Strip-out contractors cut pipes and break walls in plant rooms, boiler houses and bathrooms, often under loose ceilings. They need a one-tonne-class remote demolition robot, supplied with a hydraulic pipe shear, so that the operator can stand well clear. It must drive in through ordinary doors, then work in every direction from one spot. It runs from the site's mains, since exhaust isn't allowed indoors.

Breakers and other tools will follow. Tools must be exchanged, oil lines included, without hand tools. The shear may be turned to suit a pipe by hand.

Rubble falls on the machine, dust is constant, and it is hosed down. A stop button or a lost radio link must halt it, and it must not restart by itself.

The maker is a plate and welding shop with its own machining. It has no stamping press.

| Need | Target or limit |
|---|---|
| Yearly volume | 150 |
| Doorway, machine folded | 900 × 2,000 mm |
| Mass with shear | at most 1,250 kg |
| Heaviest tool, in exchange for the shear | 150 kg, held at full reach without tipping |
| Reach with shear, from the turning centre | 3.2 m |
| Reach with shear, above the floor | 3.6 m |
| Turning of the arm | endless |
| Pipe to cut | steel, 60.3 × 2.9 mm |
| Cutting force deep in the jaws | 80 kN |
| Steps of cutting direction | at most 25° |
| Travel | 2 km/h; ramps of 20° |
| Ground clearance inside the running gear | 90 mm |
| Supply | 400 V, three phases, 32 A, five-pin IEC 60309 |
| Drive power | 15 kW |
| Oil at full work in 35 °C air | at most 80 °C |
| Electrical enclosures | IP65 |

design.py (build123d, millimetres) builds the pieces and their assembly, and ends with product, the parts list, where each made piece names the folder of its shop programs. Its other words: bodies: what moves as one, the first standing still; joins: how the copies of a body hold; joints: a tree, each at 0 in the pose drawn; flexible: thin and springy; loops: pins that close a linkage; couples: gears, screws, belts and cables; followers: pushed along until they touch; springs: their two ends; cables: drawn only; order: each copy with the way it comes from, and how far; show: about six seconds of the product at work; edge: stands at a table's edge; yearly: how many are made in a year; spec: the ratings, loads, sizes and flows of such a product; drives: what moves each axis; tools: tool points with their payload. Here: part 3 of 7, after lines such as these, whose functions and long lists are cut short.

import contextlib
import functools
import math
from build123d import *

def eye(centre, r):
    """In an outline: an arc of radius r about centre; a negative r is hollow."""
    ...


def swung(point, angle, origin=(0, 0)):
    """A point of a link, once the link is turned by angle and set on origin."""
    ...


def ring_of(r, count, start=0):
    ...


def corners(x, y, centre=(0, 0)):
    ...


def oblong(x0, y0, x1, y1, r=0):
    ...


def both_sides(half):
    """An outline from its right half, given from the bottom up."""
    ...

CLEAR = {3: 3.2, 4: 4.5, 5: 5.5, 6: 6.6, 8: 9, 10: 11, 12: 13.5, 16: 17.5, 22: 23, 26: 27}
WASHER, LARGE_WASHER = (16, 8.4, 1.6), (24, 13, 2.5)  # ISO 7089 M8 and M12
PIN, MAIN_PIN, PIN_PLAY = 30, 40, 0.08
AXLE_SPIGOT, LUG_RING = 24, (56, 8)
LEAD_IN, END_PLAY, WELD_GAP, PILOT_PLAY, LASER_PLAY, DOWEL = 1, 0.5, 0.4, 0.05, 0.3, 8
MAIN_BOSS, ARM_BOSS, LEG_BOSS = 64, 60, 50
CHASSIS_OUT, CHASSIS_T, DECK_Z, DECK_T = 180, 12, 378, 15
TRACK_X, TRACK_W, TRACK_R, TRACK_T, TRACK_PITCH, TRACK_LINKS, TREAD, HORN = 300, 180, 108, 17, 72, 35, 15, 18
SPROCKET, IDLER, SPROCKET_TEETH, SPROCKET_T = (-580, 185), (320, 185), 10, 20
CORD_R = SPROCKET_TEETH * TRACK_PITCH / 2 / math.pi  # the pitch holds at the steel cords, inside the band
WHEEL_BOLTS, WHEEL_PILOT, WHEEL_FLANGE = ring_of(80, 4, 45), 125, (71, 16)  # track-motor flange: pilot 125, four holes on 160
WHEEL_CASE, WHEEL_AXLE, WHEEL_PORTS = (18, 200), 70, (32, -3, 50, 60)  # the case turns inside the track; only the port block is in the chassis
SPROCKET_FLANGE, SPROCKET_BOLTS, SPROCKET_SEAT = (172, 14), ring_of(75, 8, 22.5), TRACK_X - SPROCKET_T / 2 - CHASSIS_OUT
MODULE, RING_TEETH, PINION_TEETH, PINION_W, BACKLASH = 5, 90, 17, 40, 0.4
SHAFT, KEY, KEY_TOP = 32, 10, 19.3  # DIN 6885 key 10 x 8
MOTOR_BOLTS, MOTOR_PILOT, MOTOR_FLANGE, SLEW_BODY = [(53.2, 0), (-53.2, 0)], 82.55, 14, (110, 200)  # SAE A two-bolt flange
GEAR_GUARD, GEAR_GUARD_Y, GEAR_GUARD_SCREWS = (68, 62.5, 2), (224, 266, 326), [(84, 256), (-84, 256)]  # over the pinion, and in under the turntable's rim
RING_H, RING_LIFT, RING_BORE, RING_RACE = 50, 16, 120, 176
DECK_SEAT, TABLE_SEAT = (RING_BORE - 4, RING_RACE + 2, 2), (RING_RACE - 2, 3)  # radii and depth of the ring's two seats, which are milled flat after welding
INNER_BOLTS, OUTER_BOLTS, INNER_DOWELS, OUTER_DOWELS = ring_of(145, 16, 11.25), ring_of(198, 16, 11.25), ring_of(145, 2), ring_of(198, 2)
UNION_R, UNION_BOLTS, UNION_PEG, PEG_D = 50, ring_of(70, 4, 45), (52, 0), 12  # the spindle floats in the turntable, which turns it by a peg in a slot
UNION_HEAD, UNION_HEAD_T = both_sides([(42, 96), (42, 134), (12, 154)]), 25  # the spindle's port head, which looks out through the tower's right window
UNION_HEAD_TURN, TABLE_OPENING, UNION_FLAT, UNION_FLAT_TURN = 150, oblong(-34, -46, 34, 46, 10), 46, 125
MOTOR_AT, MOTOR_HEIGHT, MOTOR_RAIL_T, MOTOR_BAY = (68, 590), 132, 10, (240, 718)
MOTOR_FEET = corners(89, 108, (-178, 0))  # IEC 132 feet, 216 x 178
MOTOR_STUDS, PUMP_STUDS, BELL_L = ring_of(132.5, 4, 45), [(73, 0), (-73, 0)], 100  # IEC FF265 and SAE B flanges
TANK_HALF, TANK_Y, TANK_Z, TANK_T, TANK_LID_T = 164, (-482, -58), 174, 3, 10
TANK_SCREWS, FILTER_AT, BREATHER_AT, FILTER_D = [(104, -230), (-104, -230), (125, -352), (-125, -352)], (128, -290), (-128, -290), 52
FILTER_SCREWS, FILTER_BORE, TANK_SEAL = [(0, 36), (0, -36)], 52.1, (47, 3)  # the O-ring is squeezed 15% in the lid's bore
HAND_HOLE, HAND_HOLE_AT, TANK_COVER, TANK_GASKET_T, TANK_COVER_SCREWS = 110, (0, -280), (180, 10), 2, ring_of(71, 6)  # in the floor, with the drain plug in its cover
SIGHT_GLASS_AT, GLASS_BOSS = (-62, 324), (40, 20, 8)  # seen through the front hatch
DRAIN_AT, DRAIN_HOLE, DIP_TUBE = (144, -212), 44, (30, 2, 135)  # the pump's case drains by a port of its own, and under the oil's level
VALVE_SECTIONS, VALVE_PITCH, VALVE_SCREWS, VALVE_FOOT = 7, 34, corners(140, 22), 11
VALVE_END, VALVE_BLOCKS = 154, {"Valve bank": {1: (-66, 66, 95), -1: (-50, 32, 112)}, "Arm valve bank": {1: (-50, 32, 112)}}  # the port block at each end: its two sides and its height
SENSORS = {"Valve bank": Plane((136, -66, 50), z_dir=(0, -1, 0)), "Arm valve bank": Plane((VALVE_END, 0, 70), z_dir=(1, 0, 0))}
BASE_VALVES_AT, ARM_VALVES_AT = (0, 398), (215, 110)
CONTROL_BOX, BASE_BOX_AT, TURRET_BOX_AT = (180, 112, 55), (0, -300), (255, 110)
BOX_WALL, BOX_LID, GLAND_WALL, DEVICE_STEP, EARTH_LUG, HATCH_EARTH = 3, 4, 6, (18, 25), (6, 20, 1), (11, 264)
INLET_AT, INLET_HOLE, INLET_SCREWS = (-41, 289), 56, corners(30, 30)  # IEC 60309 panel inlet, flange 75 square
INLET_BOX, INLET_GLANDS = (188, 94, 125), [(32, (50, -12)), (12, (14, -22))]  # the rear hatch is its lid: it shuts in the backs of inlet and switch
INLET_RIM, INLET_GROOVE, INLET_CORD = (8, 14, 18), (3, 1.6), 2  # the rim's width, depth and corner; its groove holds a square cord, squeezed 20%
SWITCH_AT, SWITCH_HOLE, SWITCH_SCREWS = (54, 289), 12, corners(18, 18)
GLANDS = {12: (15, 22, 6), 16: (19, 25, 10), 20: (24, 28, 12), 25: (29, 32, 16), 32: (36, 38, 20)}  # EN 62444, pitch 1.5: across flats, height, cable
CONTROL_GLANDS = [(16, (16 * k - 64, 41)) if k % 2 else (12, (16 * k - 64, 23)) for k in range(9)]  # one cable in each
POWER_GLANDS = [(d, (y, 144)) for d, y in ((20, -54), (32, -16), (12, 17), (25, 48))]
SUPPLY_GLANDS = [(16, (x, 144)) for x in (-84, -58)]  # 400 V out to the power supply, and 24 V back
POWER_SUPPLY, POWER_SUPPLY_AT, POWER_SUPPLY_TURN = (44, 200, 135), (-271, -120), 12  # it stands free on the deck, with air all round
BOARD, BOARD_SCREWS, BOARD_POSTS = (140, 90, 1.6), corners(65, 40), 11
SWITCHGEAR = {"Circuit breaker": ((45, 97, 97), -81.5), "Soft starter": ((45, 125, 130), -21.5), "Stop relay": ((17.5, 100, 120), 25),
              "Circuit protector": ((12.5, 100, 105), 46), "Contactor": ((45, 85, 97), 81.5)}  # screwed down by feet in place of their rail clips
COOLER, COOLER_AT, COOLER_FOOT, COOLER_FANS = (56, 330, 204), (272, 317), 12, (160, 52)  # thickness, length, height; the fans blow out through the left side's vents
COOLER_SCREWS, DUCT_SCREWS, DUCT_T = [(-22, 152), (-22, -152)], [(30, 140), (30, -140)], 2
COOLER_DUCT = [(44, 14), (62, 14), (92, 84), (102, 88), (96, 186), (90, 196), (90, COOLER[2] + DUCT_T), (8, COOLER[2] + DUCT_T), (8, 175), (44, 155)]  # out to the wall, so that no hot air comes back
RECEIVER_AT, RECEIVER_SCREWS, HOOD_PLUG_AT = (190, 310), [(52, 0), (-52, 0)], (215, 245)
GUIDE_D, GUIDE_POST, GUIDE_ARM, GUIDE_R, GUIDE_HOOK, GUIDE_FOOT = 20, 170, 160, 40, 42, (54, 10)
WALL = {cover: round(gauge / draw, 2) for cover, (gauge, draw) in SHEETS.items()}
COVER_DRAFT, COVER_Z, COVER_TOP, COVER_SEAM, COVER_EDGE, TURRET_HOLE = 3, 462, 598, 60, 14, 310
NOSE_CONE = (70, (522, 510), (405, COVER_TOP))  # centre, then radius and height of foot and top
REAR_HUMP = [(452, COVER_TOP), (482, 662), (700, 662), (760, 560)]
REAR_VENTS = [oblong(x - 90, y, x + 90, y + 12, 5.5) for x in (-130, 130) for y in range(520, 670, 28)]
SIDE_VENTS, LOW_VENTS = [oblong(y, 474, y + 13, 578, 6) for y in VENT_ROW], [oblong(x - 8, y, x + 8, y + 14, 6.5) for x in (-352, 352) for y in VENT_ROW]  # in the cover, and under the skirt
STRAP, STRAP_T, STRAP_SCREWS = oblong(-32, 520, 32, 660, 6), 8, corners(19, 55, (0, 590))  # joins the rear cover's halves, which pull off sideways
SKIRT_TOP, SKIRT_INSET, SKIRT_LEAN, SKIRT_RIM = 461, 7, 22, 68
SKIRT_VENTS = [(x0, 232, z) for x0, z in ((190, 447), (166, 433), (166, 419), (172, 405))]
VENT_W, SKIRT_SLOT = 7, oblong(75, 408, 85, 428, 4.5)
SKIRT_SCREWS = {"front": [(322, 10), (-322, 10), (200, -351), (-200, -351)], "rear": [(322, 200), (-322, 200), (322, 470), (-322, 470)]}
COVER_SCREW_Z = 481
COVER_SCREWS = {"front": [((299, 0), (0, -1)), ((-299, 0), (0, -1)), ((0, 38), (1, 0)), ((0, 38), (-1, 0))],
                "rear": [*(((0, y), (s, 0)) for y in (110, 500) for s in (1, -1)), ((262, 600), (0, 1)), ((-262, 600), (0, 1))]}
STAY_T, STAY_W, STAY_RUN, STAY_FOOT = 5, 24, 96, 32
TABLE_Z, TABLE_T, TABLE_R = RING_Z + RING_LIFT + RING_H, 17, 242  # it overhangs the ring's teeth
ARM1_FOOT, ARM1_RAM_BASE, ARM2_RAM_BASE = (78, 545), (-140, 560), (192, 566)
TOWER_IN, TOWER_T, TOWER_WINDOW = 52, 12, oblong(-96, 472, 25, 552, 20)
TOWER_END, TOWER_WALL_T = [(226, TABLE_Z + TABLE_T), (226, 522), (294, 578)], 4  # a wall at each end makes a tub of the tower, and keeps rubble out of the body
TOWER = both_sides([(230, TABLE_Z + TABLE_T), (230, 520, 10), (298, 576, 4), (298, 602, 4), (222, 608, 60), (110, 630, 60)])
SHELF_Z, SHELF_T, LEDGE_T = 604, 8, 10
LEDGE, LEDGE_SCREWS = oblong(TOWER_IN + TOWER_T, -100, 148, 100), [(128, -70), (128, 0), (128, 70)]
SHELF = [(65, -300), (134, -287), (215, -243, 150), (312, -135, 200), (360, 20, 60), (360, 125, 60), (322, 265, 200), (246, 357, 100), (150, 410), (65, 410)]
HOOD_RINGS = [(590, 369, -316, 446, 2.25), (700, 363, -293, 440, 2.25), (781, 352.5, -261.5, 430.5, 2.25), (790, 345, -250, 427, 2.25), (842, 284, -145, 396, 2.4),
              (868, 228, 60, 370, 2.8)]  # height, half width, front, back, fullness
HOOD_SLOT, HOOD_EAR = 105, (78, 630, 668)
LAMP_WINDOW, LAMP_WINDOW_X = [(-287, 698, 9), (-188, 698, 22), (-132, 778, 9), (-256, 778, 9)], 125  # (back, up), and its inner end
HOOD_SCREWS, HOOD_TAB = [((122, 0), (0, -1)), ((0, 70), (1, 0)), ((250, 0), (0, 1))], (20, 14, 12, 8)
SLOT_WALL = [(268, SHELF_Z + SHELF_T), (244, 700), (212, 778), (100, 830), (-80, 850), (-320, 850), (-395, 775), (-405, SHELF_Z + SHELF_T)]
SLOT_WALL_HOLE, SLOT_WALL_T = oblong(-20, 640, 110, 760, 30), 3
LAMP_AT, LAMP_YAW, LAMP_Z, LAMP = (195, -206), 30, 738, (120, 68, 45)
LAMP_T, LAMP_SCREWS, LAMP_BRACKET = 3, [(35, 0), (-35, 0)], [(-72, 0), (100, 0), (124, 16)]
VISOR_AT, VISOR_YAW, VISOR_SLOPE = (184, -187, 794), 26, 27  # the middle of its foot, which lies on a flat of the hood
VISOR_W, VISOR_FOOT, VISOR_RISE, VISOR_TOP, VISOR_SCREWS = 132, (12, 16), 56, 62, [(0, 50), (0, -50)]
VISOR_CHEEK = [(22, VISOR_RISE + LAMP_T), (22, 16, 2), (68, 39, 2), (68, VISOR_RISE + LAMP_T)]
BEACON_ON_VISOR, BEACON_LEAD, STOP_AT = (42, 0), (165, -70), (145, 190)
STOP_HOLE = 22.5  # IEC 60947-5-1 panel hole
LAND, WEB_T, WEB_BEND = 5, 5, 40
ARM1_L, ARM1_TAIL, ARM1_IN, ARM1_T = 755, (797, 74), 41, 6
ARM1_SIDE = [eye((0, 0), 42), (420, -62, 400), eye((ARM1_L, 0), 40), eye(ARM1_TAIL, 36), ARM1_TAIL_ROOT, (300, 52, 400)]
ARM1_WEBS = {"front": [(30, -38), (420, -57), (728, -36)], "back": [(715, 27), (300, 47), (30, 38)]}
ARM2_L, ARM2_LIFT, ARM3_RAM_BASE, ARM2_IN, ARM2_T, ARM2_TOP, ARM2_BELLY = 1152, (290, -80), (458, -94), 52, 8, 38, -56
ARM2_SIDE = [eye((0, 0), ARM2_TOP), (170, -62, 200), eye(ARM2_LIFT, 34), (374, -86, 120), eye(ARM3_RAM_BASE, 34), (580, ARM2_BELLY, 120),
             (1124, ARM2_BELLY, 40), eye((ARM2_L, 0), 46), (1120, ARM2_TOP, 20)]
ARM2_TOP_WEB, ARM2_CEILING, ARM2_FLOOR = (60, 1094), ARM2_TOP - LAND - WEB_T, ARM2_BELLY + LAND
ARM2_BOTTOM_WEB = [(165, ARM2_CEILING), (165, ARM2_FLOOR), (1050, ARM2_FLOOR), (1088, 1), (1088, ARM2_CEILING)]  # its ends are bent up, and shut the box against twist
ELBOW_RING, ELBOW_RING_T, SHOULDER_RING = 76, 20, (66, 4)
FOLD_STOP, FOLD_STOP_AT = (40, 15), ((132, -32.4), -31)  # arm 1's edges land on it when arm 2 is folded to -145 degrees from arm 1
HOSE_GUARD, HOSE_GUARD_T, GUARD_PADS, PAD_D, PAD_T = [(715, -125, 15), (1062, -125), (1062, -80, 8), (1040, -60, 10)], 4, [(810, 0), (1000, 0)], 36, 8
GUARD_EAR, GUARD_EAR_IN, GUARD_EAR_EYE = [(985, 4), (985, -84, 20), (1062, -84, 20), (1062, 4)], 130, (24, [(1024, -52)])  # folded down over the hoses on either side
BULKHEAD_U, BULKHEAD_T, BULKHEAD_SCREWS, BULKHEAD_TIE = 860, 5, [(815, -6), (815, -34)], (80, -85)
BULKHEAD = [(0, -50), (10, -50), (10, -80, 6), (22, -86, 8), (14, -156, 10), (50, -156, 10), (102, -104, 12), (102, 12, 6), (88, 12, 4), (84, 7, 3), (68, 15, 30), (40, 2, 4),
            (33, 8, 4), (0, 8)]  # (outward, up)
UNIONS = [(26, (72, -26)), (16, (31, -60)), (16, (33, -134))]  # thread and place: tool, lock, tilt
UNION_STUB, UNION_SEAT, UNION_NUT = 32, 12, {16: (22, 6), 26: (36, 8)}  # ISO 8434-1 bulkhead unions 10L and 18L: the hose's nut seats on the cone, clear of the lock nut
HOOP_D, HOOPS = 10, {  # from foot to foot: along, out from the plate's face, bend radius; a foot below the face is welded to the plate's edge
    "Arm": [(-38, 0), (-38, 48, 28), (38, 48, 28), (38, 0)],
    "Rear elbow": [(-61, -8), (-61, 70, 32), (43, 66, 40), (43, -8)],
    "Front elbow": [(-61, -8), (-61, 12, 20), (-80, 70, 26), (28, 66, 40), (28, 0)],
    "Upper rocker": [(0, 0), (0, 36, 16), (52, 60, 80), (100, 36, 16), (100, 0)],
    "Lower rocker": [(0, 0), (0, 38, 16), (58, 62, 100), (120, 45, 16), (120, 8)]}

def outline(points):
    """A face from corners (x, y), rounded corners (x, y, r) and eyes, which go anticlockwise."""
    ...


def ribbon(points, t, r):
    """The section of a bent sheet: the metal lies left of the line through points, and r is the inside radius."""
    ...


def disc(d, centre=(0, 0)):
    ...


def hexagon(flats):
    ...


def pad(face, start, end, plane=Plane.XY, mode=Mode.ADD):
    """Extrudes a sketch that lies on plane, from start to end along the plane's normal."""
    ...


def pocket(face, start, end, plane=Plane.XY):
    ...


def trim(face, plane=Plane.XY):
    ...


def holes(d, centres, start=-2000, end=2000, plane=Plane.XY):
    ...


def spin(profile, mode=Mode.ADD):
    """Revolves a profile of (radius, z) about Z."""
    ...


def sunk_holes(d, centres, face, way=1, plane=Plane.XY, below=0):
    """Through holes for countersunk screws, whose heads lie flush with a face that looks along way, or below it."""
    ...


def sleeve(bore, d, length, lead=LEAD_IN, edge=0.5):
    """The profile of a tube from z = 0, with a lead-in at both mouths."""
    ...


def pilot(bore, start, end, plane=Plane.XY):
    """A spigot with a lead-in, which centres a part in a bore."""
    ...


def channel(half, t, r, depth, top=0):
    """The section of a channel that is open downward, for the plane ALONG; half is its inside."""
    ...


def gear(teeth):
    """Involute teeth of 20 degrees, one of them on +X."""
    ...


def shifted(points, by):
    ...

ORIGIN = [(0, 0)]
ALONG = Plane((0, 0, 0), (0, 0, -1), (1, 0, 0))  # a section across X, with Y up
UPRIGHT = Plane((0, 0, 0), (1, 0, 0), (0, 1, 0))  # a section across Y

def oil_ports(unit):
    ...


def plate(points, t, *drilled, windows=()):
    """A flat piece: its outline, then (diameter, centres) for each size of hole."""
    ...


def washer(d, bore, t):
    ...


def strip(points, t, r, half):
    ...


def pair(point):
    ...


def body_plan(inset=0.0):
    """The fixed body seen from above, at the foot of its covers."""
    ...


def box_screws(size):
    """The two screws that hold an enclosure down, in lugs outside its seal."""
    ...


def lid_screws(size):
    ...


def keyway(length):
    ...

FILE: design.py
def make_track():
    """An endless rubber band: tread bars outside, guide horns inside, and a window for each sprocket tooth."""
    run, bow, link = IDLER[0] - SPROCKET[0], math.pi * CORD_R, TRACK_PITCH

    def station(s):
        half, s = divmod(s, run + bow)
        here = Rot(0, 0, 90 + math.degrees(s / CORD_R)) if s < bow else Pos(s - bow, 0) * Rot(0, 0, 270)
        return Pos(run, 0) * Rot(0, 0, 180) * here if half % 2 else here

    out = TRACK_R + TRACK_T
    with BuildPart() as cleat:
        for side in (1, -1):
            pad(outline([(out - 3, -21), (out + TREAD, -14), (out + TREAD, 14), (out - 3, 21)]), *sorted((side * 15, side * TRACK_W / 2)))
            pad(outline([(TRACK_R - HORN, -7), (TRACK_R + 2, -15), (TRACK_R + 2, 15), (TRACK_R - HORN, 7)]), *sorted((side * 15, side * 36)))
    with BuildPart() as window:
        pad(outline(oblong(TRACK_R - 5, -16, out + 2, 16)), -12, 12)
    with BuildPart() as track:
        pad(outline([eye((0, 0), out), eye((run, 0), out)]), -TRACK_W / 2, TRACK_W / 2)
        pocket(outline([eye((0, 0), TRACK_R), eye((run, 0), TRACK_R)]), -TRACK_W, TRACK_W)
        add([solid.moved(station((k + 0.5) * link)) for k in range(TRACK_LINKS) for solid in cleat.solids()])
        add([window.part.moved(station(k * link)) for k in range(TRACK_LINKS)], mode=Mode.SUBTRACT)
    return track.part


def make_track_motor():
    """The fixed part: the back of its flange lies on z = 0, with the port block behind it and the axle before it."""
    (half, t), (wide, low, high, depth) = WHEEL_FLANGE, WHEEL_PORTS
    with BuildPart() as motor:
        pad(outline(oblong(-half, -half, half, half, 14)), 0, t)
        pad(disc(WHEEL_AXLE), t, WHEEL_CASE[1] - 20)
        pilot(WHEEL_PILOT, 0, -10)
        pad(outline(oblong(-wide, low, wide, high, 4)), -depth, 0)
        holes(CLEAR[12], WHEEL_BOLTS)
    return motor.part


def make_track_motor_case():
    """The notches in its flange let a key reach the fixed part's screws."""
    (start, end), r = WHEEL_CASE, WHEEL_PILOT / 2
    with BuildPart() as case:
        spin([(0, start), (r, start), (r, end - 4), (r - 4, end), (0, end)])
        pad(disc(SPROCKET_FLANGE[0]), SPROCKET_SEAT - SPROCKET_FLANGE[1], SPROCKET_SEAT)
        holes(WHEEL_AXLE + 0.1, ORIGIN, start, end - 19.9)
        holes(22, WHEEL_BOLTS)
        holes(10, SPROCKET_BOLTS)
    return case.part


def make_slew_motor():
    """Its flange's face lies on z = 0, with pilot and shaft above it, and brake, gear set and valve block below."""
    d, length = SLEW_BODY
    with BuildPart() as motor:
        pad(outline([eye(MOTOR_BOLTS[0], 14), eye((0, 4), 44), eye(MOTOR_BOLTS[1], 14), eye((0, -4), 44)]), -MOTOR_FLANGE, 0)
        spin([(0, -length), (d / 2 - 4, -length), (d / 2, 4 - length), (d / 2, -65), (40, -55), (40, 0), (0, 0)])
        pad(outline(oblong(-35, -d / 2 - 30, 35, 0, 4)), -150, -80)
        pilot(MOTOR_PILOT, 0, 6)
        holes(40.1, ORIGIN, -60, 6)
        holes(CLEAR[12], MOTOR_BOLTS, -MOTOR_FLANGE, 0)
    return motor.part


def make_orbital_shaft(nose, length, thread):
    with BuildPart() as shaft:
        pad(disc(40), -60, nose)
        pad(disc(SHAFT - 0.02), nose, nose + length - 1)
        pad(outline(oblong(0, -KEY / 2, KEY_TOP - 0.3, KEY / 2)), nose + 3, nose + length - 4)
        holes(thread, ORIGIN, nose + length - 32, nose + length)
    return shaft.part


# ================================================================ slew drive
def make_inner_race():
    with BuildPart() as race:
        spin([(RING_BORE, 0), (RING_RACE, 0), (RING_RACE, 24), (RING_RACE + 10, 34), (RING_RACE, 44), (RING_RACE, RING_H), (RING_BORE, RING_H)])
        holes(CLEAR[12], INNER_BOLTS)
        holes(20, INNER_BOLTS, RING_H - 12, RING_H)
        holes(DOWEL + 0.05, INNER_DOWELS, 0, 19)
    return race.part


def make_geared_race():
    with BuildPart() as race:
        pad(gear(RING_TEETH), RING_LIFT, RING_LIFT + RING_H - 2)
        pad(disc(430), RING_LIFT, RING_LIFT + RING_H)
        spin([(0, 0), (RING_RACE + 0.1, 0), (RING_RACE + 0.1, 24), (RING_RACE + 10.1, 34), (RING_RACE + 0.1, 44), (RING_RACE + 0.1, 70), (0, 70)], Mode.SUBTRACT)
        holes(12, OUTER_BOLTS, RING_LIFT + RING_H - 26, 70)
        holes(DOWEL + 0.05, OUTER_DOWELS, RING_LIFT + RING_H - 17, 70)
    return race.part


def make_pinion():
    with BuildPart() as pinion:
        pad(gear(PINION_TEETH), 0, PINION_W)
        spin(sleeve(SHAFT, MODULE * (PINION_TEETH + 2) + 1, PINION_W, edge=1), Mode.INTERSECT)
        keyway(PINION_W)
    return pinion.part


def make_gear_guard():
    (half, top, t), (front, foot, back) = GEAR_GUARD, GEAR_GUARD_Y
    with BuildPart() as guard:
        pad(ribbon(both_sides([(half + 28, t), (half + t, t), (half + t, top)]), t, t), -back, -front, Plane.XZ)
        pocket(outline(oblong(-200, foot, 200, back)), 0, 10)
        holes(MODULE * (RING_TEETH + 2) + 5, ORIGIN)
        holes(CLEAR[6], GEAR_GUARD_SCREWS)
    return guard.part


def make_union_body():
    r = UNION_R - PILOT_PLAY / 2
    with BuildPart() as union:
        spin([(0, -150), (r - LEAD_IN, -150), (r, LEAD_IN - 150), (r, 0), (80, 0), (80, 12), (30.05, 12), (30.05, -135), (0, -135)])
        pocket(outline(oblong(UNION_FLAT, -30, 60, 30)).rotate(Axis.Z, UNION_FLAT_TURN), -150, -36)
        holes(CLEAR[10], UNION_BOLTS)
        oil_ports("Rotary union")
    return union.part


def make_union_spindle():
    flange = TABLE_Z - TABLE_SEAT[1] - 2 - DECK_Z
    with BuildPart() as spindle:
        pad(disc(60), -135, UNION_HEAD[0][1])
        pad(disc(120), flange - 16, flange)
        pad(disc(PEG_D, UNION_PEG), flange, flange + TABLE_T + 3)
        pad(outline(UNION_HEAD), -UNION_HEAD_T, UNION_HEAD_T, Plane(Rot(0, 0, UNION_HEAD_TURN) * Plane.YZ.location))
        oil_ports("Rotary union spindle")
    return spindle.part


# ================================================================ power unit, oil and electrics
def make_motor():
    """Along X, with the flange's face on x = 0."""
    with BuildPart() as motor:
        pad(outline([swung((r, 0), 10 * k + a) for k in range(36) for r, a in ((108, -2), (122, -1), (122, 1), (108, 2))]), -300, -45, ALONG)
        pad(disc(224), -380, -300, ALONG)
        pad(disc(190), -45, -14, ALONG)
        pad(outline(oblong(-118, -118, 118, 118, 30)), -14, 0, ALONG)
        pad(disc(230), 0, 4, ALONG)
        for side in (1, -1):
            pad(outline([(side * x, y) for x, y in ((55, -MOTOR_HEIGHT), (122, -MOTOR_HEIGHT), (122, 15 - MOTOR_HEIGHT), (80, 15 - MOTOR_HEIGHT), (80, -60), (55, -60))]), -287, -69, ALONG)
        pad(outline(oblong(-135, 10, -45, 70, 8)), 80, 145)
        holes(12, MOTOR_STUDS, -14, 0, ALONG)
        pocket(disc(131), -290, -50, ALONG)
        pocket(disc(38.1), -340, 4, ALONG)
        holes(12, MOTOR_FEET, -MOTOR_HEIGHT, 15 - MOTOR_HEIGHT, UPRIGHT)
    return motor.part


def make_rotor():
    with BuildPart() as rotor:
        pad(disc(38), -340, 52, ALONG)
        pad(disc(130), -280, -60, ALONG)
        pad(outline(oblong(-5, 0, 5, 22)), 10, 52, ALONG)
    return rotor.part


def make_coupling():
    with BuildPart() as coupling:
        spin([(0, 10), (36, 10), (36, 42), (40, 42), (40, 66), (36, 66), (36, 88), (0, 88)])
        holes(38, ORIGIN, 0, 52)
        pocket(outline(oblong(-5, 0, 5, 22.3)), 0, 52)
        holes(22.2, ORIGIN, 60, 90)
        pocket(outline(oblong(-3.2, 0, 3.2, 14.3)), 60, 90)
    return coupling.part


def make_bell_housing():
    with BuildPart() as bell:
        pad(outline(oblong(-118, -118, 118, 118, 30)), 0, 18)
        spin([(0, 18), (105, 18), (88, BELL_L), (0, BELL_L)])
        spin([(0, 0), (115, 0), (115, 5), (95, 5), (60, BELL_L - 24), (50.8, BELL_L - 24), (50.8, BELL_L), (0, BELL_L)], Mode.SUBTRACT)
        holes(CLEAR[12], MOTOR_STUDS)
        holes(12, PUMP_STUDS, BELL_L - 20, BELL_L)
    return bell.part


def make_pump():
    with BuildPart() as pump:
        pad(outline([eye(PUMP_STUDS[0], 15), eye((0, 4), 56), eye(PUMP_STUDS[1], 15), eye((0, -4), 56)]), 0, 14)
        pad(disc(101.6), -9, 0)
        pad(outline(oblong(-56, -62, 56, 62, 24)), 14, 160)
        pad(outline(oblong(-25, 62, 25, 100, 4)), 70, 150)
        holes(22.3, ORIGIN, -9, 130)
        holes(81, ORIGIN, 50, 115)
        holes(CLEAR[12], PUMP_STUDS)
        oil_ports("Pump")
    return pump.part


def make_pump_shaft():
    with BuildPart() as shaft:
        pad(disc(22.2), 60 - BELL_L, 130)
        pad(disc(80), 55, 115)
        pad(outline(oblong(-3.2, 0, 3.2, 14)), 60 - BELL_L, -12)
        holes(16, ring_of(28, 9), 55, 105)
    return shaft.part


def make_motor_rail():
    return plate(oblong(-109, -14, 109, 14, 3), MOTOR_RAIL_T, (10, pair((89, 0))))


TANK_TOP, SEAL_Z = DECK_Z - DECK_T - TANK_LID_T, -DECK_T - TANK_LID_T / 2


def make_tank_shell():
    with BuildPart() as shell:
        pad(ribbon([(-TANK_HALF, TANK_TOP), (-TANK_HALF, TANK_Z), (TANK_HALF, TANK_Z), (TANK_HALF, TANK_TOP)], TANK_T, 6), 0, TANK_Y[1] - TANK_Y[0])
        centre = (HAND_HOLE_AT[0], HAND_HOLE_AT[1] - TANK_Y[1])
        holes(HAND_HOLE, [centre], plane=UPRIGHT)
        holes(CLEAR[10], shifted(TANK_COVER_SCREWS, centre), plane=UPRIGHT)
    return shell.part


TANK_SUCTION, STUB_D, TANK_DUCT, DUCT_D = (108, 208), 38, (72, 289), 50  # the front legs' hoses pass through the duct


def make_tank_end(suction):
    half, floor = TANK_HALF - TANK_T, TANK_Z + TANK_T
    return plate([(-half, floor, 6), (half, floor, 6), (half, TANK_TOP), (-half, TANK_TOP)], TANK_T, (DUCT_D + WELD_GAP, [TANK_DUCT]),
                 (STUB_D + WELD_GAP, [TANK_SUCTION]) if suction else (22, [SIGHT_GLASS_AT]))


def make_tank_duct():
    return washer(DUCT_D, DUCT_D - 4, TANK_Y[1] - TANK_Y[0])


def make_suction_stub():
    return washer(STUB_D, STUB_D - 4, 50)


def make_tank_lid():
    with BuildPart() as lid:
        pad(outline(oblong(-TANK_HALF - 2, TANK_Y[0], TANK_HALF + 2, TANK_Y[1], 4)), 0, TANK_LID_T)
        holes(FILTER_BORE, [FILTER_AT, BREATHER_AT])
        chamfer(lid.edges().filter_by(lambda edge: edge.is_closed).group_by(Axis.Z)[-1], 2 * LEAD_IN)
        holes(CLEAR[10], TANK_SCREWS)
        oil_ports("Tank lid")
    return lid.part


def make_dip_tube():
    d, wall, length = DIP_TUBE
    return washer(d, d - 2 * wall, length)


def make_tank_cover():
    with BuildPart() as cover:
        pad(disc(TANK_COVER[0]), 0, TANK_COVER[1])
        holes(20, ORIGIN)
        sunk_holes(10, TANK_COVER_SCREWS, 0, -1)
    return cover.part

def make_tank_gasket():
    with BuildPart() as gasket:
        add(washer(TANK_COVER[0], HAND_HOLE, TANK_GASKET_T))
        holes(CLEAR[10], TANK_COVER_SCREWS)
    return gasket.part


def make_drain_plug():
    with BuildPart() as plug:
        pad(disc(20), 0, TANK_COVER[1])
        pocket(hexagon(10), 0, 5)
    return plug.part


def make_glass_boss():
    return washer(*GLASS_BOSS)


def make_sight_glass():
    with BuildPart() as glass:
        pad(disc(20), -9, 0)
        pad(hexagon(24), 0, 7)
        holes(16, ORIGIN, 5, 7)
    return glass.part


def make_tank_fitting(bowl, head):
    """A return filter or a filler: its bowl hangs in the tank, sealed in the lid."""
    with BuildPart() as unit:
        pad(outline([eye((2, 0), 28), eye(FILTER_SCREWS[0], 8), eye((-2, 0), 28), eye(FILTER_SCREWS[1], 8)]), 0, 8)
        spin([(0, -bowl), (FILTER_D / 2, -bowl, 6), (FILTER_D / 2, head - 14), (29, head - 14), (29, head, 4), (0, head)])
        spin(oblong(TANK_SEAL[0] / 2, SEAL_Z - 2, FILTER_D, SEAL_Z + 2), Mode.SUBTRACT)
        holes(CLEAR[6], FILTER_SCREWS)
    return unit.part


def make_o_ring(bore, cord):
    with BuildPart() as seal:
        Torus((bore + cord) / 2, cord / 2)
    return seal.part


def make_valve_bank(name):
    """Seven sections between two end plates, each with two coils and two work ports."""
    half = VALVE_SECTIONS * VALVE_PITCH / 2
    with BuildPart() as bank:
        pad(outline(oblong(-150, -32, 150, 32, 4)), 0, VALVE_FOOT)
        pad(outline(oblong(-half - 10, -32, half + 10, 32)), VALVE_FOOT, 95)
        for end, (front, back, height) in VALVE_BLOCKS[name].items():
            pad(outline(oblong(front, 0, back, height)), *sorted((end * half, end * VALVE_END)), Plane.YZ)
        for k in range(VALVE_SECTIONS):
            x = (k + 0.5) * VALVE_PITCH - half
            pad(disc(30, (x, 50)), -60, 60, Plane.XZ)
            for y in (-16, 16):
                pad(hexagon(20).moved(Pos(x, y)), 95, 110)
        holes(CLEAR[8], VALVE_SCREWS)
        holes(WASHER[0] + 2, VALVE_SCREWS, VALVE_FOOT, 200)
        holes(12, ORIGIN, -12, 0, SENSORS[name])
        oil_ports(name)
    return bank.part


def make_sensor():
    with BuildPart() as sensor:
        pad(disc(12), -10, 0)
        pad(hexagon(22), 0, 8)
        pad(disc(20), 8, 24)
    return sensor.part


def make_cooler():
    """The core's inner face lies on x = 0."""
    (t, length, top), (fan, depth) = COOLER, COOLER_FANS
    with BuildPart() as cooler:
        pad(outline(oblong(-34, -length / 2, 36, length / 2, 4)), 0, 4)
        pad(outline(oblong(0, -length / 2, 36, length / 2)), 4, COOLER_FOOT)
        pad(outline(oblong(0, -length / 2, t, length / 2, 4)), COOLER_FOOT, top)
        for centre in pair((fan / 2 + 1, (COOLER_FOOT + top) / 2)):
            pad(disc(fan, centre), -12, 0, Plane.YZ)
            pad(disc(fan - 50, centre), -depth, -12, Plane.YZ)
        for z in range(30, 180, 14):
            pocket(outline(oblong(t - 6, 12 - length / 2, t, length / 2 - 12)), z, z + 8)
        holes(CLEAR[8], COOLER_SCREWS, 0, 4)
        holes(6, DUCT_SCREWS, top - 12, top)
    return cooler.part


def make_cooler_duct():
    with BuildPart() as duct:
        pad(channel(COOLER[1] / 2 + DUCT_T, DUCT_T, DUCT_T, COOLER[2], COOLER[2] + DUCT_T), 0, 120, Plane.YZ)
        trim(outline(COOLER_DUCT), Plane.XZ)
        holes(CLEAR[6], DUCT_SCREWS)
    return duct.part


def make_enclosure(size):
    x, y, h = size[0] / 2, size[1] / 2, size[2]
    with BuildPart() as box:
        pad(outline(oblong(-x, -y, x, y, 6)), 0, h)
        pocket(outline(oblong(BOX_WALL - x, BOX_WALL - y, x - BOX_WALL, y - BOX_WALL, 3)), BOX_WALL, h)
        pad(outline([eye(centre, 7) for centre in box_screws(size)]), 0, BOX_WALL)
        for centre in lid_screws(size):
            pad(disc(11, centre), 0, h)
        holes(4, lid_screws(size), h - 12, h)
        if size is CONTROL_BOX:
            for centre in BOARD_SCREWS:
                pad(disc(7, centre), 0, BOARD_POSTS)
            holes(3, BOARD_SCREWS, BOX_WALL, BOARD_POSTS)
            pad(outline(oblong(14 - x, y - GLAND_WALL, x - 14, y)), 0, h)
            for d, centre in CONTROL_GLANDS:
                holes(d, [centre], -y, GLAND_WALL - y, Plane.XZ)
        else:
            for (w, length, _), at in SWITCHGEAR.values():
                pad(outline(oblong(at - 8, -length / 2 - 12, at + 8, length / 2 + 12)), 0, BOARD_POSTS)
                holes(4, shifted(device_screws(length), (at, 0)), 2, BOARD_POSTS)
            pad(outline(oblong(x - GLAND_WALL, 14 - y, x, y - 14)), h - 50, h)
            for d, centre in POWER_GLANDS:
                holes(d, [centre], x - GLAND_WALL, x, Plane.YZ)
            pad(outline(oblong(14 - x, -y, -40, GLAND_WALL - y)), h - 50, h)
            for d, centre in SUPPLY_GLANDS:
                holes(d, [centre], y - GLAND_WALL, y, Plane.XZ)
        holes(CLEAR[6], box_screws(size))
    return box.part


def inlet_rim(inset):
    """A line round the inlet box, which passes inside its screws."""
    x, y, corner = INLET_BOX[0] / 2 - inset, INLET_BOX[1] / 2 - inset, INLET_RIM[2] - inset * (2 - math.sqrt(2))
    return outline(both_sides([(x - corner, -y), (x, corner - y), (x, y - corner), (x - corner, y)]))


def inlet_band(width):
    return (inlet_rim((INLET_RIM[0] - width) / 2) - inlet_rim((INLET_RIM[0] + width) / 2)).face()


def make_inlet_box():
    x, y, h = INLET_BOX[0] / 2, INLET_BOX[1] / 2, INLET_BOX[2]
    with BuildPart() as box:
        pad(outline(oblong(-x, -y, x, y, 6)), 0, h)
        pocket(outline(oblong(BOX_WALL - x, BOX_WALL - y, x - BOX_WALL, y - BOX_WALL, 3)), GLAND_WALL, h - INLET_RIM[1])
        pocket(inlet_rim(INLET_RIM[0]), GLAND_WALL, h)
        pocket(inlet_band(INLET_GROOVE[0]), h - INLET_GROOVE[1], h)
        holes(4, lid_screws(INLET_BOX), h - 12, h)
        for d, centre in INLET_GLANDS:
            holes(d, [centre], 0, GLAND_WALL)
    return box.part


def make_inlet_gasket():
    with BuildPart() as gasket:
        pad(inlet_band(INLET_CORD), 0, INLET_CORD)
    return gasket.part


def make_gland(d):
    flats, height, cable = GLANDS[d]
    with BuildPart() as gland:
        spin([(0, -8), (d / 2, -8), (d / 2, 0), (flats / 2 - 1, 0), (flats / 2 - 1, height, 2), (0, height)])
        pad(hexagon(flats), 0, 4)
        pad(hexagon(flats), 7, height - 5)
        holes(cable, ORIGIN)
    return gland.part


def make_hood_socket():
    with BuildPart() as socket:
        spin([(0, -SHELF_T), (4, -SHELF_T), (4, 0), (14, 0), (14, 26), (10, 26), (10, 38), (0, 38)])
    return socket.part


def make_hood_plug():
    with BuildPart() as plug:
        spin([(10, 0), (13, 0), (13, 18), (10, 22), (8, 55), (0, 55), (0, 12), (10, 12)])
    return plug.part


def device_screws(length):
    return [(0, length / 2 + 6), (0, -length / 2 - 6)]


def make_enclosure_lid(size):
    return plate(oblong(-size[0] / 2, -size[1] / 2, size[0] / 2, size[1] / 2, 6), BOX_LID, (CLEAR[4], lid_screws(size)))


def make_switchgear(name):
    (w, length, h), (back, down) = SWITCHGEAR[name][0], DEVICE_STEP
    with BuildPart() as device:
        pad(outline(both_sides([(length / 2 + 11, 0), (length / 2 + 11, 4), (length / 2, 4), (length / 2, h - down), (length / 2 - back, h - down), (length / 2 - back, h)])), -w / 2, w / 2, Plane.YZ)
        holes(CLEAR[4], device_screws(length))
    return device.part


def make_power_supply():
    w, length, h = POWER_SUPPLY
    with BuildPart() as supply:
        pad(outline(oblong(-12, -length / 2 - 13, 12, length / 2 + 13, 4)), 0, 5)
        pad(outline(corners(w / 2, length / 2)), 5, h)
        for y in range(-84, 85, 14):
            for side in (1, -1):
                pocket(outline(corners(5, 4, (side * w / 2, y))), 5, h)
        holes(CLEAR[6], device_screws(length))
    return supply.part


def make_earth_lug():
    r, length, t = EARTH_LUG
    return plate([eye((0, 0), r), (3, length), (-3, length)], t, (CLEAR[6], ORIGIN))


def make_valve_board():
    return plate(oblong(-BOARD[0] / 2, -BOARD[1] / 2, BOARD[0] / 2, BOARD[1] / 2), BOARD[2], (CLEAR[3], BOARD_SCREWS))


def make_receiver():
    with BuildPart() as receiver:
        pad(outline(oblong(-60, -28, 60, 28, 6)), 0, 4)
        pad(outline(oblong(-44, -28, 44, 28, 6)), 4, 70)
        pad(disc(10, (-25, -10)), 70, 170)
        holes(CLEAR[6], RECEIVER_SCREWS)
    return receiver.part


def rod_along(points, radii, d):
    """A round bar, bent to one of the radii at each corner."""
    with BuildPart() as rod:
        with BuildLine() as path:
            FilletPolyline(*points, radius=radii)
        with BuildSketch(Plane(points[0], z_dir=Vector(points[1]) - Vector(points[0]))):
            Circle(d / 2)
        sweep(path=path.wire())
    return rod.part


GUIDE_PATH = [(0, 0, 0), (0, 0, GUIDE_POST), (GUIDE_ARM, 0, GUIDE_POST), (GUIDE_ARM, 0, GUIDE_POST + GUIDE_R + GUIDE_HOOK)]


def make_cable_guide():
    return rod_along(GUIDE_PATH, GUIDE_R, GUIDE_D)


def make_guide_foot():
    return washer(GUIDE_FOOT[0], GUIDE_D + WELD_GAP, GUIDE_FOOT[1])


def make_inlet():
    with BuildPart() as plug:  # IEC 60309-2, 32 A, 3P+N+E, 6 h: shroud 63.4 outside, with its key beside the thick earth pin
        spin([(0, -22), (27, -22), (27, 0), (35, 0), (35, 22), (31.7, 22), (31.7, 68), (28, 68), (28, 22), (0, 22)])
        pad(outline(oblong(-37.5, -37.5, 37.5, 37.5, 6)), 0, 6)
        pad(disc(6, (0, -31.7)), 22, 66)
        for k, centre in enumerate(ring_of(15.2, 5, DOWN)):
            pad(disc(6 if k else 8, centre), 22, 66)
        holes(CLEAR[5], INLET_SCREWS)
    return plug.part


def make_main_switch():
    with BuildPart() as switch:
        pad(outline(oblong(-27, -27, 27, 27, 5)), -58, 0)
        pad(outline(corners(3, 3)), 0, 20)
        holes(4, SWITCH_SCREWS, -10, 0)
    return switch.part


def make_switch_handle():
    with BuildPart() as handle:
        pad(outline(oblong(-32, -32, 32, 32, 6)), 0, 3)
        pad(disc(40), 3, 16)
        pad(outline(oblong(-7, -28, 7, 28, 6)), 16, 34)
        pocket(outline(corners(3.1, 3.1)), 0, 20)
        holes(CLEAR[4], SWITCH_SCREWS)
    return handle.part


# ================================================================ covers
def rounded(builder, wall):
    """Blends every edge that doesn't lie on the foot."""
    foot = builder.part.bounding_box().min.Z
    fillet([e for e in builder.edges() if e.bounding_box().max.Z > foot + 1], COVER_EDGE - wall)


def cover_block(wall):
    """The covers' drafted sides, from a little under their foot."""
    lean = math.radians(COVER_DRAFT)
    extrude(body_plan(wall / math.cos(lean) - 12 * math.tan(lean)).moved(Pos(0, 0, COVER_Z - 12)), 230, taper=COVER_DRAFT)


@functools.cache
def nose_body(wall):
    centre, (r0, z0), (r1, z1) = NOSE_CONE
    run = (r0 - r1) / (z1 - z0)
    radius = lambda z: r0 - run * (z - z0) - wall * math.hypot(1, run)
    with BuildPart() as body:
        cover_block(wall)
        with Locations(Pos(0, centre, 440) * Rot(0, 0, 90)):
            Cone(radius(440), radius(z1 - wall), z1 - wall - 440, align=(Align.CENTER, Align.CENTER, Align.MIN), mode=Mode.INTERSECT)
        trim(outline([(-600, 400), (COVER_SEAM + 60, 400), (COVER_SEAM + 30, 700), (-600, 700)]), Plane.YZ)
        rounded(body, wall)
    return body.part


@functools.cache
def rear_body(wall):
    profile = outline([(COVER_SEAM - 70, 400), (800, 400), *[(*p, 25) for p in REAR_HUMP[::-1]], (COVER_SEAM - 50, COVER_TOP, 25)])
    with BuildPart() as body:
        cover_block(wall)
        fillet([e for e in body.edges() if e.bounding_box().size.Z > 100], 36 - wall)
        trim(Face(profile.outer_wire().offset_2d(-wall)) if wall else profile, Plane.YZ)
        roof = [f for f in body.faces() if abs(f.normal_at().X) < 1e-3 and f.normal_at().Z > 0.07]
        fillet([e for f in roof for e in f.edges() if sum(e in g.edges() for g in roof) == 1 and e.bounding_box().max.Z > COVER_Z], COVER_EDGE - wall)
    return body.part


@functools.cache
def skirt_body(wall):
    lean = math.radians(SKIRT_LEAN)
    with BuildPart() as body:
        extrude(-body_plan(SKIRT_INSET + wall / math.cos(lean) - 12 * math.tan(lean)).moved(Pos(0, 0, SKIRT_TOP + 12)), SKIRT_TOP + 12 - DECK_Z - wall, taper=SKIRT_LEAN)
        fillet([e for e in body.edges() if e.bounding_box().min.Z < SKIRT_TOP], 10 - wall)
    return body.part


@functools.cache
def hood_body(wall):
    """Rings of a full oval, joined by straight bands that meet in creases."""
    count = 36
    bulge = lambda v, ring: math.copysign(abs(v) ** (2 / ring[4]), v)
    spot = lambda ring, a: Vector(ring[1] * bulge(math.sin(a), ring), (ring[2] + ring[3]) / 2 - (ring[3] - ring[2]) / 2 * bulge(math.cos(a), ring), ring[0])
    wires = []
    for k, ring in enumerate(HOOD_RINGS):
        points = []
        for a in (2 * math.pi * j / count for j in range(count)):
            p, way = spot(ring, a), spot(ring, a + 0.01) - spot(ring, a - 0.01)
            above = way.cross(spot(HOOD_RINGS[k + 1], a) - p).normalized() if k + 1 < len(HOOD_RINGS) else Vector(0, 0, 1)
            below = way.cross(p - spot(HOOD_RINGS[k - 1], a)).normalized() if k else Vector(above.X, above.Y, -above.Z)
            points.append(p - (above + below) * (wall / (1 + above.dot(below))))
        wires.append(Wire([Edge.make_spline(points, periodic=True, parameters=list(range(count + 1)))]))
    return Solid.make_loft(wires, ruled=True).split(Plane(visor_place(1) * VISOR_SOLE.location).offset(-wall), Keep.BOTTOM)


def on_skin(body, start, way):
    """The plane that touches a cover where a line from inside leaves it: Z out, Y uphill."""
    point, normal = max(body.find_intersection_points(Axis(start, way)), key=lambda hit: (hit[0] - Vector(start)).dot(Vector(way)))
    return Plane(point, Vector(0, 0, 1).cross(normal), normal)


@functools.cache
def cover_seats(end):
    return [on_skin((nose_body if end == "front" else rear_body)(0), (*start, COVER_SCREW_Z), (*way, 0)) for start, way in COVER_SCREWS[end]]


@functools.cache
def hood_seats():
    seats = []
    for start, way in HOOD_SCREWS:
        lean = on_skin(hood_body(0), (*start, SHELF_Z + 20), (*way, 0)).z_dir.Z
        height = SHELF_Z + SHELF_T + HOOD_TAB[1] * math.sqrt(1 - lean ** 2) + (WALL["hood"] + HOOD_TAB[3] + TAB_SAG) * lean
        seats.append(on_skin(hood_body(0), (*start, height), (*way, 0)))
    return seats


TAB_SAG = 0.15  # the hood's curve over the width of a tab


VISOR_SOLE = Plane((0, 0, 0), (*swung((1, 0), VISOR_SLOPE), 0), (*swung((0, 1), VISOR_SLOPE), 0))


def visor_place(s):
    """On the hood's side s: X runs back, Y is up."""
    return Pos(s * VISOR_AT[0], *VISOR_AT[1:]) * Rot(0, 0, s * VISOR_YAW) * Plane.YZ.location


def visor_seats():
    return [Plane(visor_place(1) * VISOR_SOLE.location * Pos(centre)) for centre in VISOR_SCREWS]


def stay_place(seat):
    """A stay stands on the deck under its cover screw: X outward, Y up."""
    wall = WALL["front" if seat.origin.Y < COVER_SEAM else "rear"] + TAB_SAG * (seat.origin.Y > COVER_SEAM)
    inside, out = seat.origin - seat.z_dir * (wall + TAB_SAG * (abs(seat.z_dir.X * seat.z_dir.Y) > 0.1)), Vector(seat.z_dir.X, seat.z_dir.Y, 0).normalized()
    return Plane((inside.X, inside.Y, DECK_Z), out, out.cross(Vector(0, 0, 1))).location


STAY_SCREW, STAY_HOLE = 12 - STAY_RUN - STAY_FOOT, (0, COVER_SCREW_Z - DECK_Z - WALL["front"] * math.sin(math.radians(COVER_DRAFT)))


def stay_screws():
    return [tuple((stay_place(seat) * Pos(STAY_SCREW, 0)).position)[:2] for end in COVER_SCREWS for seat in cover_seats(end)]


def make_cover_stay():
    with BuildPart() as stay:
        pad(ribbon([(-STAY_RUN - STAY_FOOT, 0), (-STAY_RUN, 0), *(swung((0, v), COVER_DRAFT, STAY_HOLE) for v in (-13, 14))], STAY_T, STAY_T), -STAY_W / 2, STAY_W / 2)
        holes(CLEAR[8], ORIGIN, -10, 10, Plane((*STAY_HOLE, 0), z_dir=(*swung((1, 0), COVER_DRAFT), 0)))
        holes(CLEAR[8], [(STAY_SCREW, 0)], plane=UPRIGHT)
    return stay.part


def one_end(end):
    return outline(oblong(-500, -600, 500, COVER_SEAM - 1) if end == "front" else oblong(-500, COVER_SEAM + 1, 500, 900))


def rear_features(hand):
    """The screw seats, vents and strap screws on one side."""
    return ([seat for seat in cover_seats("rear") if seat.origin.X * hand > 0], [outline(vent) for vent in REAR_VENTS if vent[0][0] * hand > 0],
            [centre for centre in STRAP_SCREWS if centre[0] * hand > 0])


def make_body_cover(end, hand=0):
    body = nose_body if end == "front" else rear_body
    outer, inner, (seats, vents, strap) = body(0), body(WALL[end]), rear_features(hand) if hand else (cover_seats(end), [], [])
    with BuildPart() as cover:
        add(outer)
        pad(one_end(end), COVER_Z, 800, mode=Mode.INTERSECT)
        add(inner, mode=Mode.SUBTRACT)
        holes(2 * TURRET_HOLE, ORIGIN)
        if hand:
            split(bisect_by=Plane((hand, 0, 0), z_dir=(hand, 0, 0)))
            holes(CLEAR[8], strap)
            for vent in SIDE_VENTS:
                pocket(outline(vent), -400, 400, Plane.YZ)
        for vent in vents:
            pocket(vent, COVER_TOP, 800)
        for seat in seats:
            holes(CLEAR[8], ORIGIN, -10, 10, seat)
    return cover.part


def make_cover_strap():
    return plate(STRAP, STRAP_T, (8, STRAP_SCREWS))


def skirt_opening():
    return (Face(body_plan(SKIRT_RIM + 20).outer_wire().offset_2d(20)) + outline(oblong(-MOTOR_BAY[0], 600, *MOTOR_BAY, 10))).faces()[0]


def skirt_vents():
    return [outline(oblong(min(s * x0, s * x1), z - VENT_W / 2, max(s * x0, s * x1), z + VENT_W / 2, VENT_W / 2)) for x0, x1, z in SKIRT_VENTS for s in (1, -1)] + [outline(SKIRT_SLOT)]


def make_skirt(end):
    outer, inner = skirt_body(0), skirt_body(WALL["skirt"])
    with BuildPart() as skirt:
        add(outer)
        pad(one_end(end), 0, SKIRT_TOP, mode=Mode.INTERSECT)
        add(inner, mode=Mode.SUBTRACT)
        pocket(skirt_opening(), 0, SKIRT_TOP)
        for vent in skirt_vents() * (end == "front"):
            pocket(vent, 300, 500, Plane.XZ)
        for vent in LOW_VENTS * (end == "rear"):
            pocket(outline(vent), 0, SKIRT_TOP)
        holes(CLEAR[8], SKIRT_SCREWS[end])
    return skirt.part


def make_grommet():
    with BuildPart() as grommet:
        spin([(3.1, -6), (6.5, -6), (6.5, -4), (CLEAR[10] / 2, -4), (CLEAR[10] / 2, 4), (7.5, 4), (7.5, 6), (3.1, 6)])
    return grommet.part


def make_hood(hand):
    outer, inner, seats = hood_body(0), hood_body(WALL["hood"]), hood_seats() + visor_seats()
    tip, low, high = HOOD_EAR
    with BuildPart() as hood:
        add(outer)
        trim(outline([(tip, SHELF_Z), (500, SHELF_Z), (500, 1000), (HOOD_SLOT, 1000), (HOOD_SLOT, high), (tip, low)]), Plane.XZ)
        add(inner, mode=Mode.SUBTRACT)
        pocket(outline(oblong(0, 0, HOOD_SLOT, 600)), 0, 700)
        pocket(outline(LAMP_WINDOW), LAMP_WINDOW_X, 400, Plane.YZ)
        for seat in seats:
            holes(CLEAR[8], ORIGIN, -10, 10, seat)
        if hand > 0:
            holes(STOP_HOLE, [STOP_AT])
            holes(CLEAR[10], [BEACON_LEAD])
        else:
            mirror(about=Plane.YZ, mode=Mode.REPLACE)
    return hood.part


# ================================================================ turret
def turntable_blank():
    with BuildPart() as table:
        pad(disc(2 * TABLE_R), -TABLE_SEAT[1], TABLE_T)
        holes(CLEAR[12], OUTER_BOLTS)
        holes(DOWEL, OUTER_DOWELS)
        for opening in (outline(TABLE_OPENING).rotate(Axis.Z, UNION_HEAD_TURN), outline([eye((x, 0), PEG_D / 2 + 0.15) for x in (0, UNION_PEG[0] + 3)])):
            pocket(opening, -TABLE_SEAT[1], TABLE_T)
    return table.part


def make_turntable():
    with BuildPart() as table:
        add(turntable_blank())
        spin(oblong(TABLE_SEAT[0], -TABLE_SEAT[1], TABLE_R, 0), Mode.SUBTRACT)
    return table.part


def make_tower_cheek():
    return plate(TOWER, TOWER_T, (MAIN_PIN, [ARM1_FOOT]), (PIN, [ARM1_RAM_BASE, ARM2_RAM_BASE]), windows=[TOWER_WINDOW])


def make_tower_wall():
    return strip(TOWER_END, TOWER_WALL_T, 2 * TOWER_WALL_T, TOWER_IN)


def make_ledge():
    return plate(LEDGE, LEDGE_T, (10, LEDGE_SCREWS))


def turned_on(points, at, angle=90):
    return [swung(p, angle, at) for p in points]


SHELF_HOLE = oblong(107, 104, 161, 256, 15)  # for the hoses and wires from the union


def make_shelf(hand):
    tapped = (8, turned_on(VALVE_SCREWS, ARM_VALVES_AT)) if hand < 0 else (6, turned_on(box_screws(CONTROL_BOX), TURRET_BOX_AT) + shifted(RECEIVER_SCREWS, RECEIVER_AT))
    return plate(SHELF, SHELF_T, (CLEAR[10], LEDGE_SCREWS), tapped, *[(8, [HOOD_PLUG_AT])] * (hand > 0), windows=[SHELF_HOLE])


def make_slot_wall():
    return plate(SLOT_WALL, SLOT_WALL_T, windows=[SLOT_WALL_HOLE])


def make_edge_trim():
    """Rubber over the edge of the window that the hoses pass."""
    rim = lambda by: Face(outline(SLOT_WALL_HOLE).outer_wire().offset_2d(by))
    with BuildPart() as edging:
        pad(rim(6), -2, SLOT_WALL_T + 2)
        pocket((rim(8) - outline(SLOT_WALL_HOLE)).face(), 0, SLOT_WALL_T)
        pocket(rim(-2), -2, SLOT_WALL_T + 2)
    return edging.part


def make_hood_tab():
    w, below, above, t = HOOD_TAB
    return plate(oblong(-w / 2, -below, w / 2, above), t, (8, ORIGIN))


def make_lamp_bracket(hand):
    with BuildPart() as bracket:
        pad(ribbon([(x, -z) for x, z in LAMP_BRACKET], LAMP_T, LAMP_T), SHELF_Z + SHELF_T - LAMP_Z, LAMP[1] / 2 + 8, UPRIGHT)
        holes(CLEAR[6], LAMP_SCREWS)
        holes(14, ORIGIN)
        if hand < 0:
            mirror(about=Plane.YZ, mode=Mode.REPLACE)
    return bracket.part


def make_lamp():
    w, h, depth = LAMP
    with BuildPart() as lamp:
        pad(outline(oblong(-w / 2, -h / 2, w / 2, h / 2, 10)), 0, depth)
        pocket(outline(oblong(3 - w / 2, 3 - h / 2, w / 2 - 3, h / 2 - 3, 7)), depth - 4, depth)
        holes(6, LAMP_SCREWS, 0, 12)
    return lamp.part


def make_lamp_lens():
    w, h, depth = LAMP
    with BuildPart() as lens:
        pad(outline(oblong(3 - w / 2, 3 - h / 2, w / 2 - 3, h / 2 - 3, 7)), depth - 4, depth)
        with Locations((0, 0, depth)), GridLocations(27, 28, 4, 2):
            Cone(12, 8, 2, align=(Align.CENTER, Align.CENTER, Align.MIN))
    return lens.part


def make_visor(beacon):
    """Foot, front and roof, with a cheek folded down at each end."""
    toe, heel = (swung((s, 0), VISOR_SLOPE) for s in (-VISOR_FOOT[0], VISOR_FOOT[1]))
    half = VISOR_W / 2 - 2 * LAMP_T
    with BuildPart() as visor:
        pad(channel(half + LAMP_T, LAMP_T, LAMP_T, VISOR_RISE, VISOR_RISE + LAMP_T), 0, 100, ALONG)
        trim(outline(VISOR_CHEEK))
        pad(ribbon([toe, heel, (heel[0], VISOR_RISE), (heel[0] + VISOR_TOP, VISOR_RISE)], LAMP_T, LAMP_T), 1 - half, half - 1)
        holes(CLEAR[8], VISOR_SCREWS, -1, 5, VISOR_SOLE)
        if beacon:
            holes(CLEAR[8], [BEACON_ON_VISOR], plane=Plane.XZ)
    return visor.part


BEACON_HEIGHT, BEACON_R, BEACON_HALF = 70, 33, 16


def make_beacon():
    with BuildPart() as beacon:
        spin([(0, -14), (4, -14), (4, 0), (18, 0), (11, 10), (11, 42), (0, 42)])
        pad(disc(2 * BEACON_R, (0, BEACON_HEIGHT)), -BEACON_HALF, BEACON_HALF, Plane.YZ)
    return beacon.part


def make_beacon_lens():
    with BuildPart() as lens:
        spin([(0, 0), (BEACON_R - 4, 0), (BEACON_R - 6, 24, 16), (0, 24)])
    return lens.part


def make_stop_button():
    with BuildPart() as button:
        spin([(0, -30), (11, -30), (11, 0), (15, 0), (15, 8), (9, 8), (9, 14), (20, 14), (20, 24, 7), (0, 24)])
    return button.part


# ================================================================ arm
def make_arm_1_side():
    return plate(ARM1_SIDE, ARM1_T, (MAIN_BOSS + WELD_GAP, [(0, 0), (ARM1_L, 0)]), (PIN, [ARM1_TAIL]))


def make_arm_1_web(which):
    return strip(ARM1_WEBS[which], WEB_T, WEB_BEND, ARM1_IN)


def make_arm_2_side():
    return plate(ARM2_SIDE, ARM2_T, (MAIN_PIN, [(0, 0), (ARM2_L, 0)]), (PIN, [ARM2_LIFT, ARM3_RAM_BASE]), (8, BULKHEAD_SCREWS))


def make_arm_2_top_web():
    return plate(oblong(ARM2_TOP_WEB[0], -ARM2_IN, ARM2_TOP_WEB[1], ARM2_IN), WEB_T)


def make_arm_2_bottom_web():
    return strip(ARM2_BOTTOM_WEB, WEB_T, 1.5 * WEB_T, ARM2_IN)


def make_elbow_ring():
    return washer(ELBOW_RING, MAIN_PIN, ELBOW_RING_T)


def make_shoulder_ring():
    return washer(SHOULDER_RING[0], MAIN_PIN, SHOULDER_RING[1])


def make_lug_ring():
    return washer(LUG_RING[0], PIN, LUG_RING[1])


def make_fold_stop():
    return plate(oblong(-FOLD_STOP[0] / 2, -ARM2_IN, FOLD_STOP[0] / 2, ARM2_IN), FOLD_STOP[1])


def make_guard_pad():
    return washer(PAD_D, 8, PAD_T)

def make_hose_guard():
    with BuildPart() as guard:
        pad(channel(GUARD_EAR_IN, HOSE_GUARD_T, HOSE_GUARD_T, 100, HOSE_GUARD_T), 900, 1100, ALONG)
        trim(outline(GUARD_EAR))
        pocket(outline(oblong(900, HOSE_GUARD[0][1], 1100, -HOSE_GUARD[0][1])), 0, HOSE_GUARD_T, UPRIGHT)
        pad(outline(HOSE_GUARD + [(u, -w, *r) for u, w, *r in HOSE_GUARD[::-1]]), 0, HOSE_GUARD_T, UPRIGHT)
        holes(*GUARD_EAR_EYE)
        holes(CLEAR[8], GUARD_PADS, plane=UPRIGHT)
    return guard.part


def make_hose_plate(hand):
    """An angle on the side of arm 2; its outstanding leg carries the hose unions."""
    across = Plane((0, 0, 0), (0, 0, 1), (-1, 0, 0))
    with BuildPart() as angle:
        pad(ribbon([(BULKHEAD_U, -110), (BULKHEAD_U, 0), (BULKHEAD_U - 62, 0)], BULKHEAD_T, BULKHEAD_T), -160, 40, UPRIGHT)
        trim(outline(BULKHEAD), across)
        for thread, centre in UNIONS:
            holes(CLEAR[thread], [centre], BULKHEAD_T - BULKHEAD_U, -BULKHEAD_U, across)
        holes(CLEAR[6], [BULKHEAD_TIE], plane=across)
        holes(CLEAR[8], BULKHEAD_SCREWS)
        if hand < 0:
            mirror(about=Plane.XY, mode=Mode.REPLACE)
    return angle.part


def make_hose_union(thread):
    with BuildPart() as union:
        pad(disc(thread), -UNION_STUB, 0)
        pad(hexagon(thread + 6), 0, 12)
        pad(disc(thread - 2), 12, 18)
        pad(hexagon(thread + 6), 18, 36)
        pad(disc(thread + 2), 36, 72)
    return union.part


def make_hose_end(thread):
    with BuildPart() as end:
        pad(hexagon(thread + 6), 0, 18)
        pad(disc(thread + 2), 18, 50)
        holes(thread, ORIGIN, 0, UNION_SEAT)
    return end.part


def hoop_path(kind):
    return [(p[0], 0, p[1]) for p in HOOPS[kind]], [p[2] for p in HOOPS[kind][1:-1]]
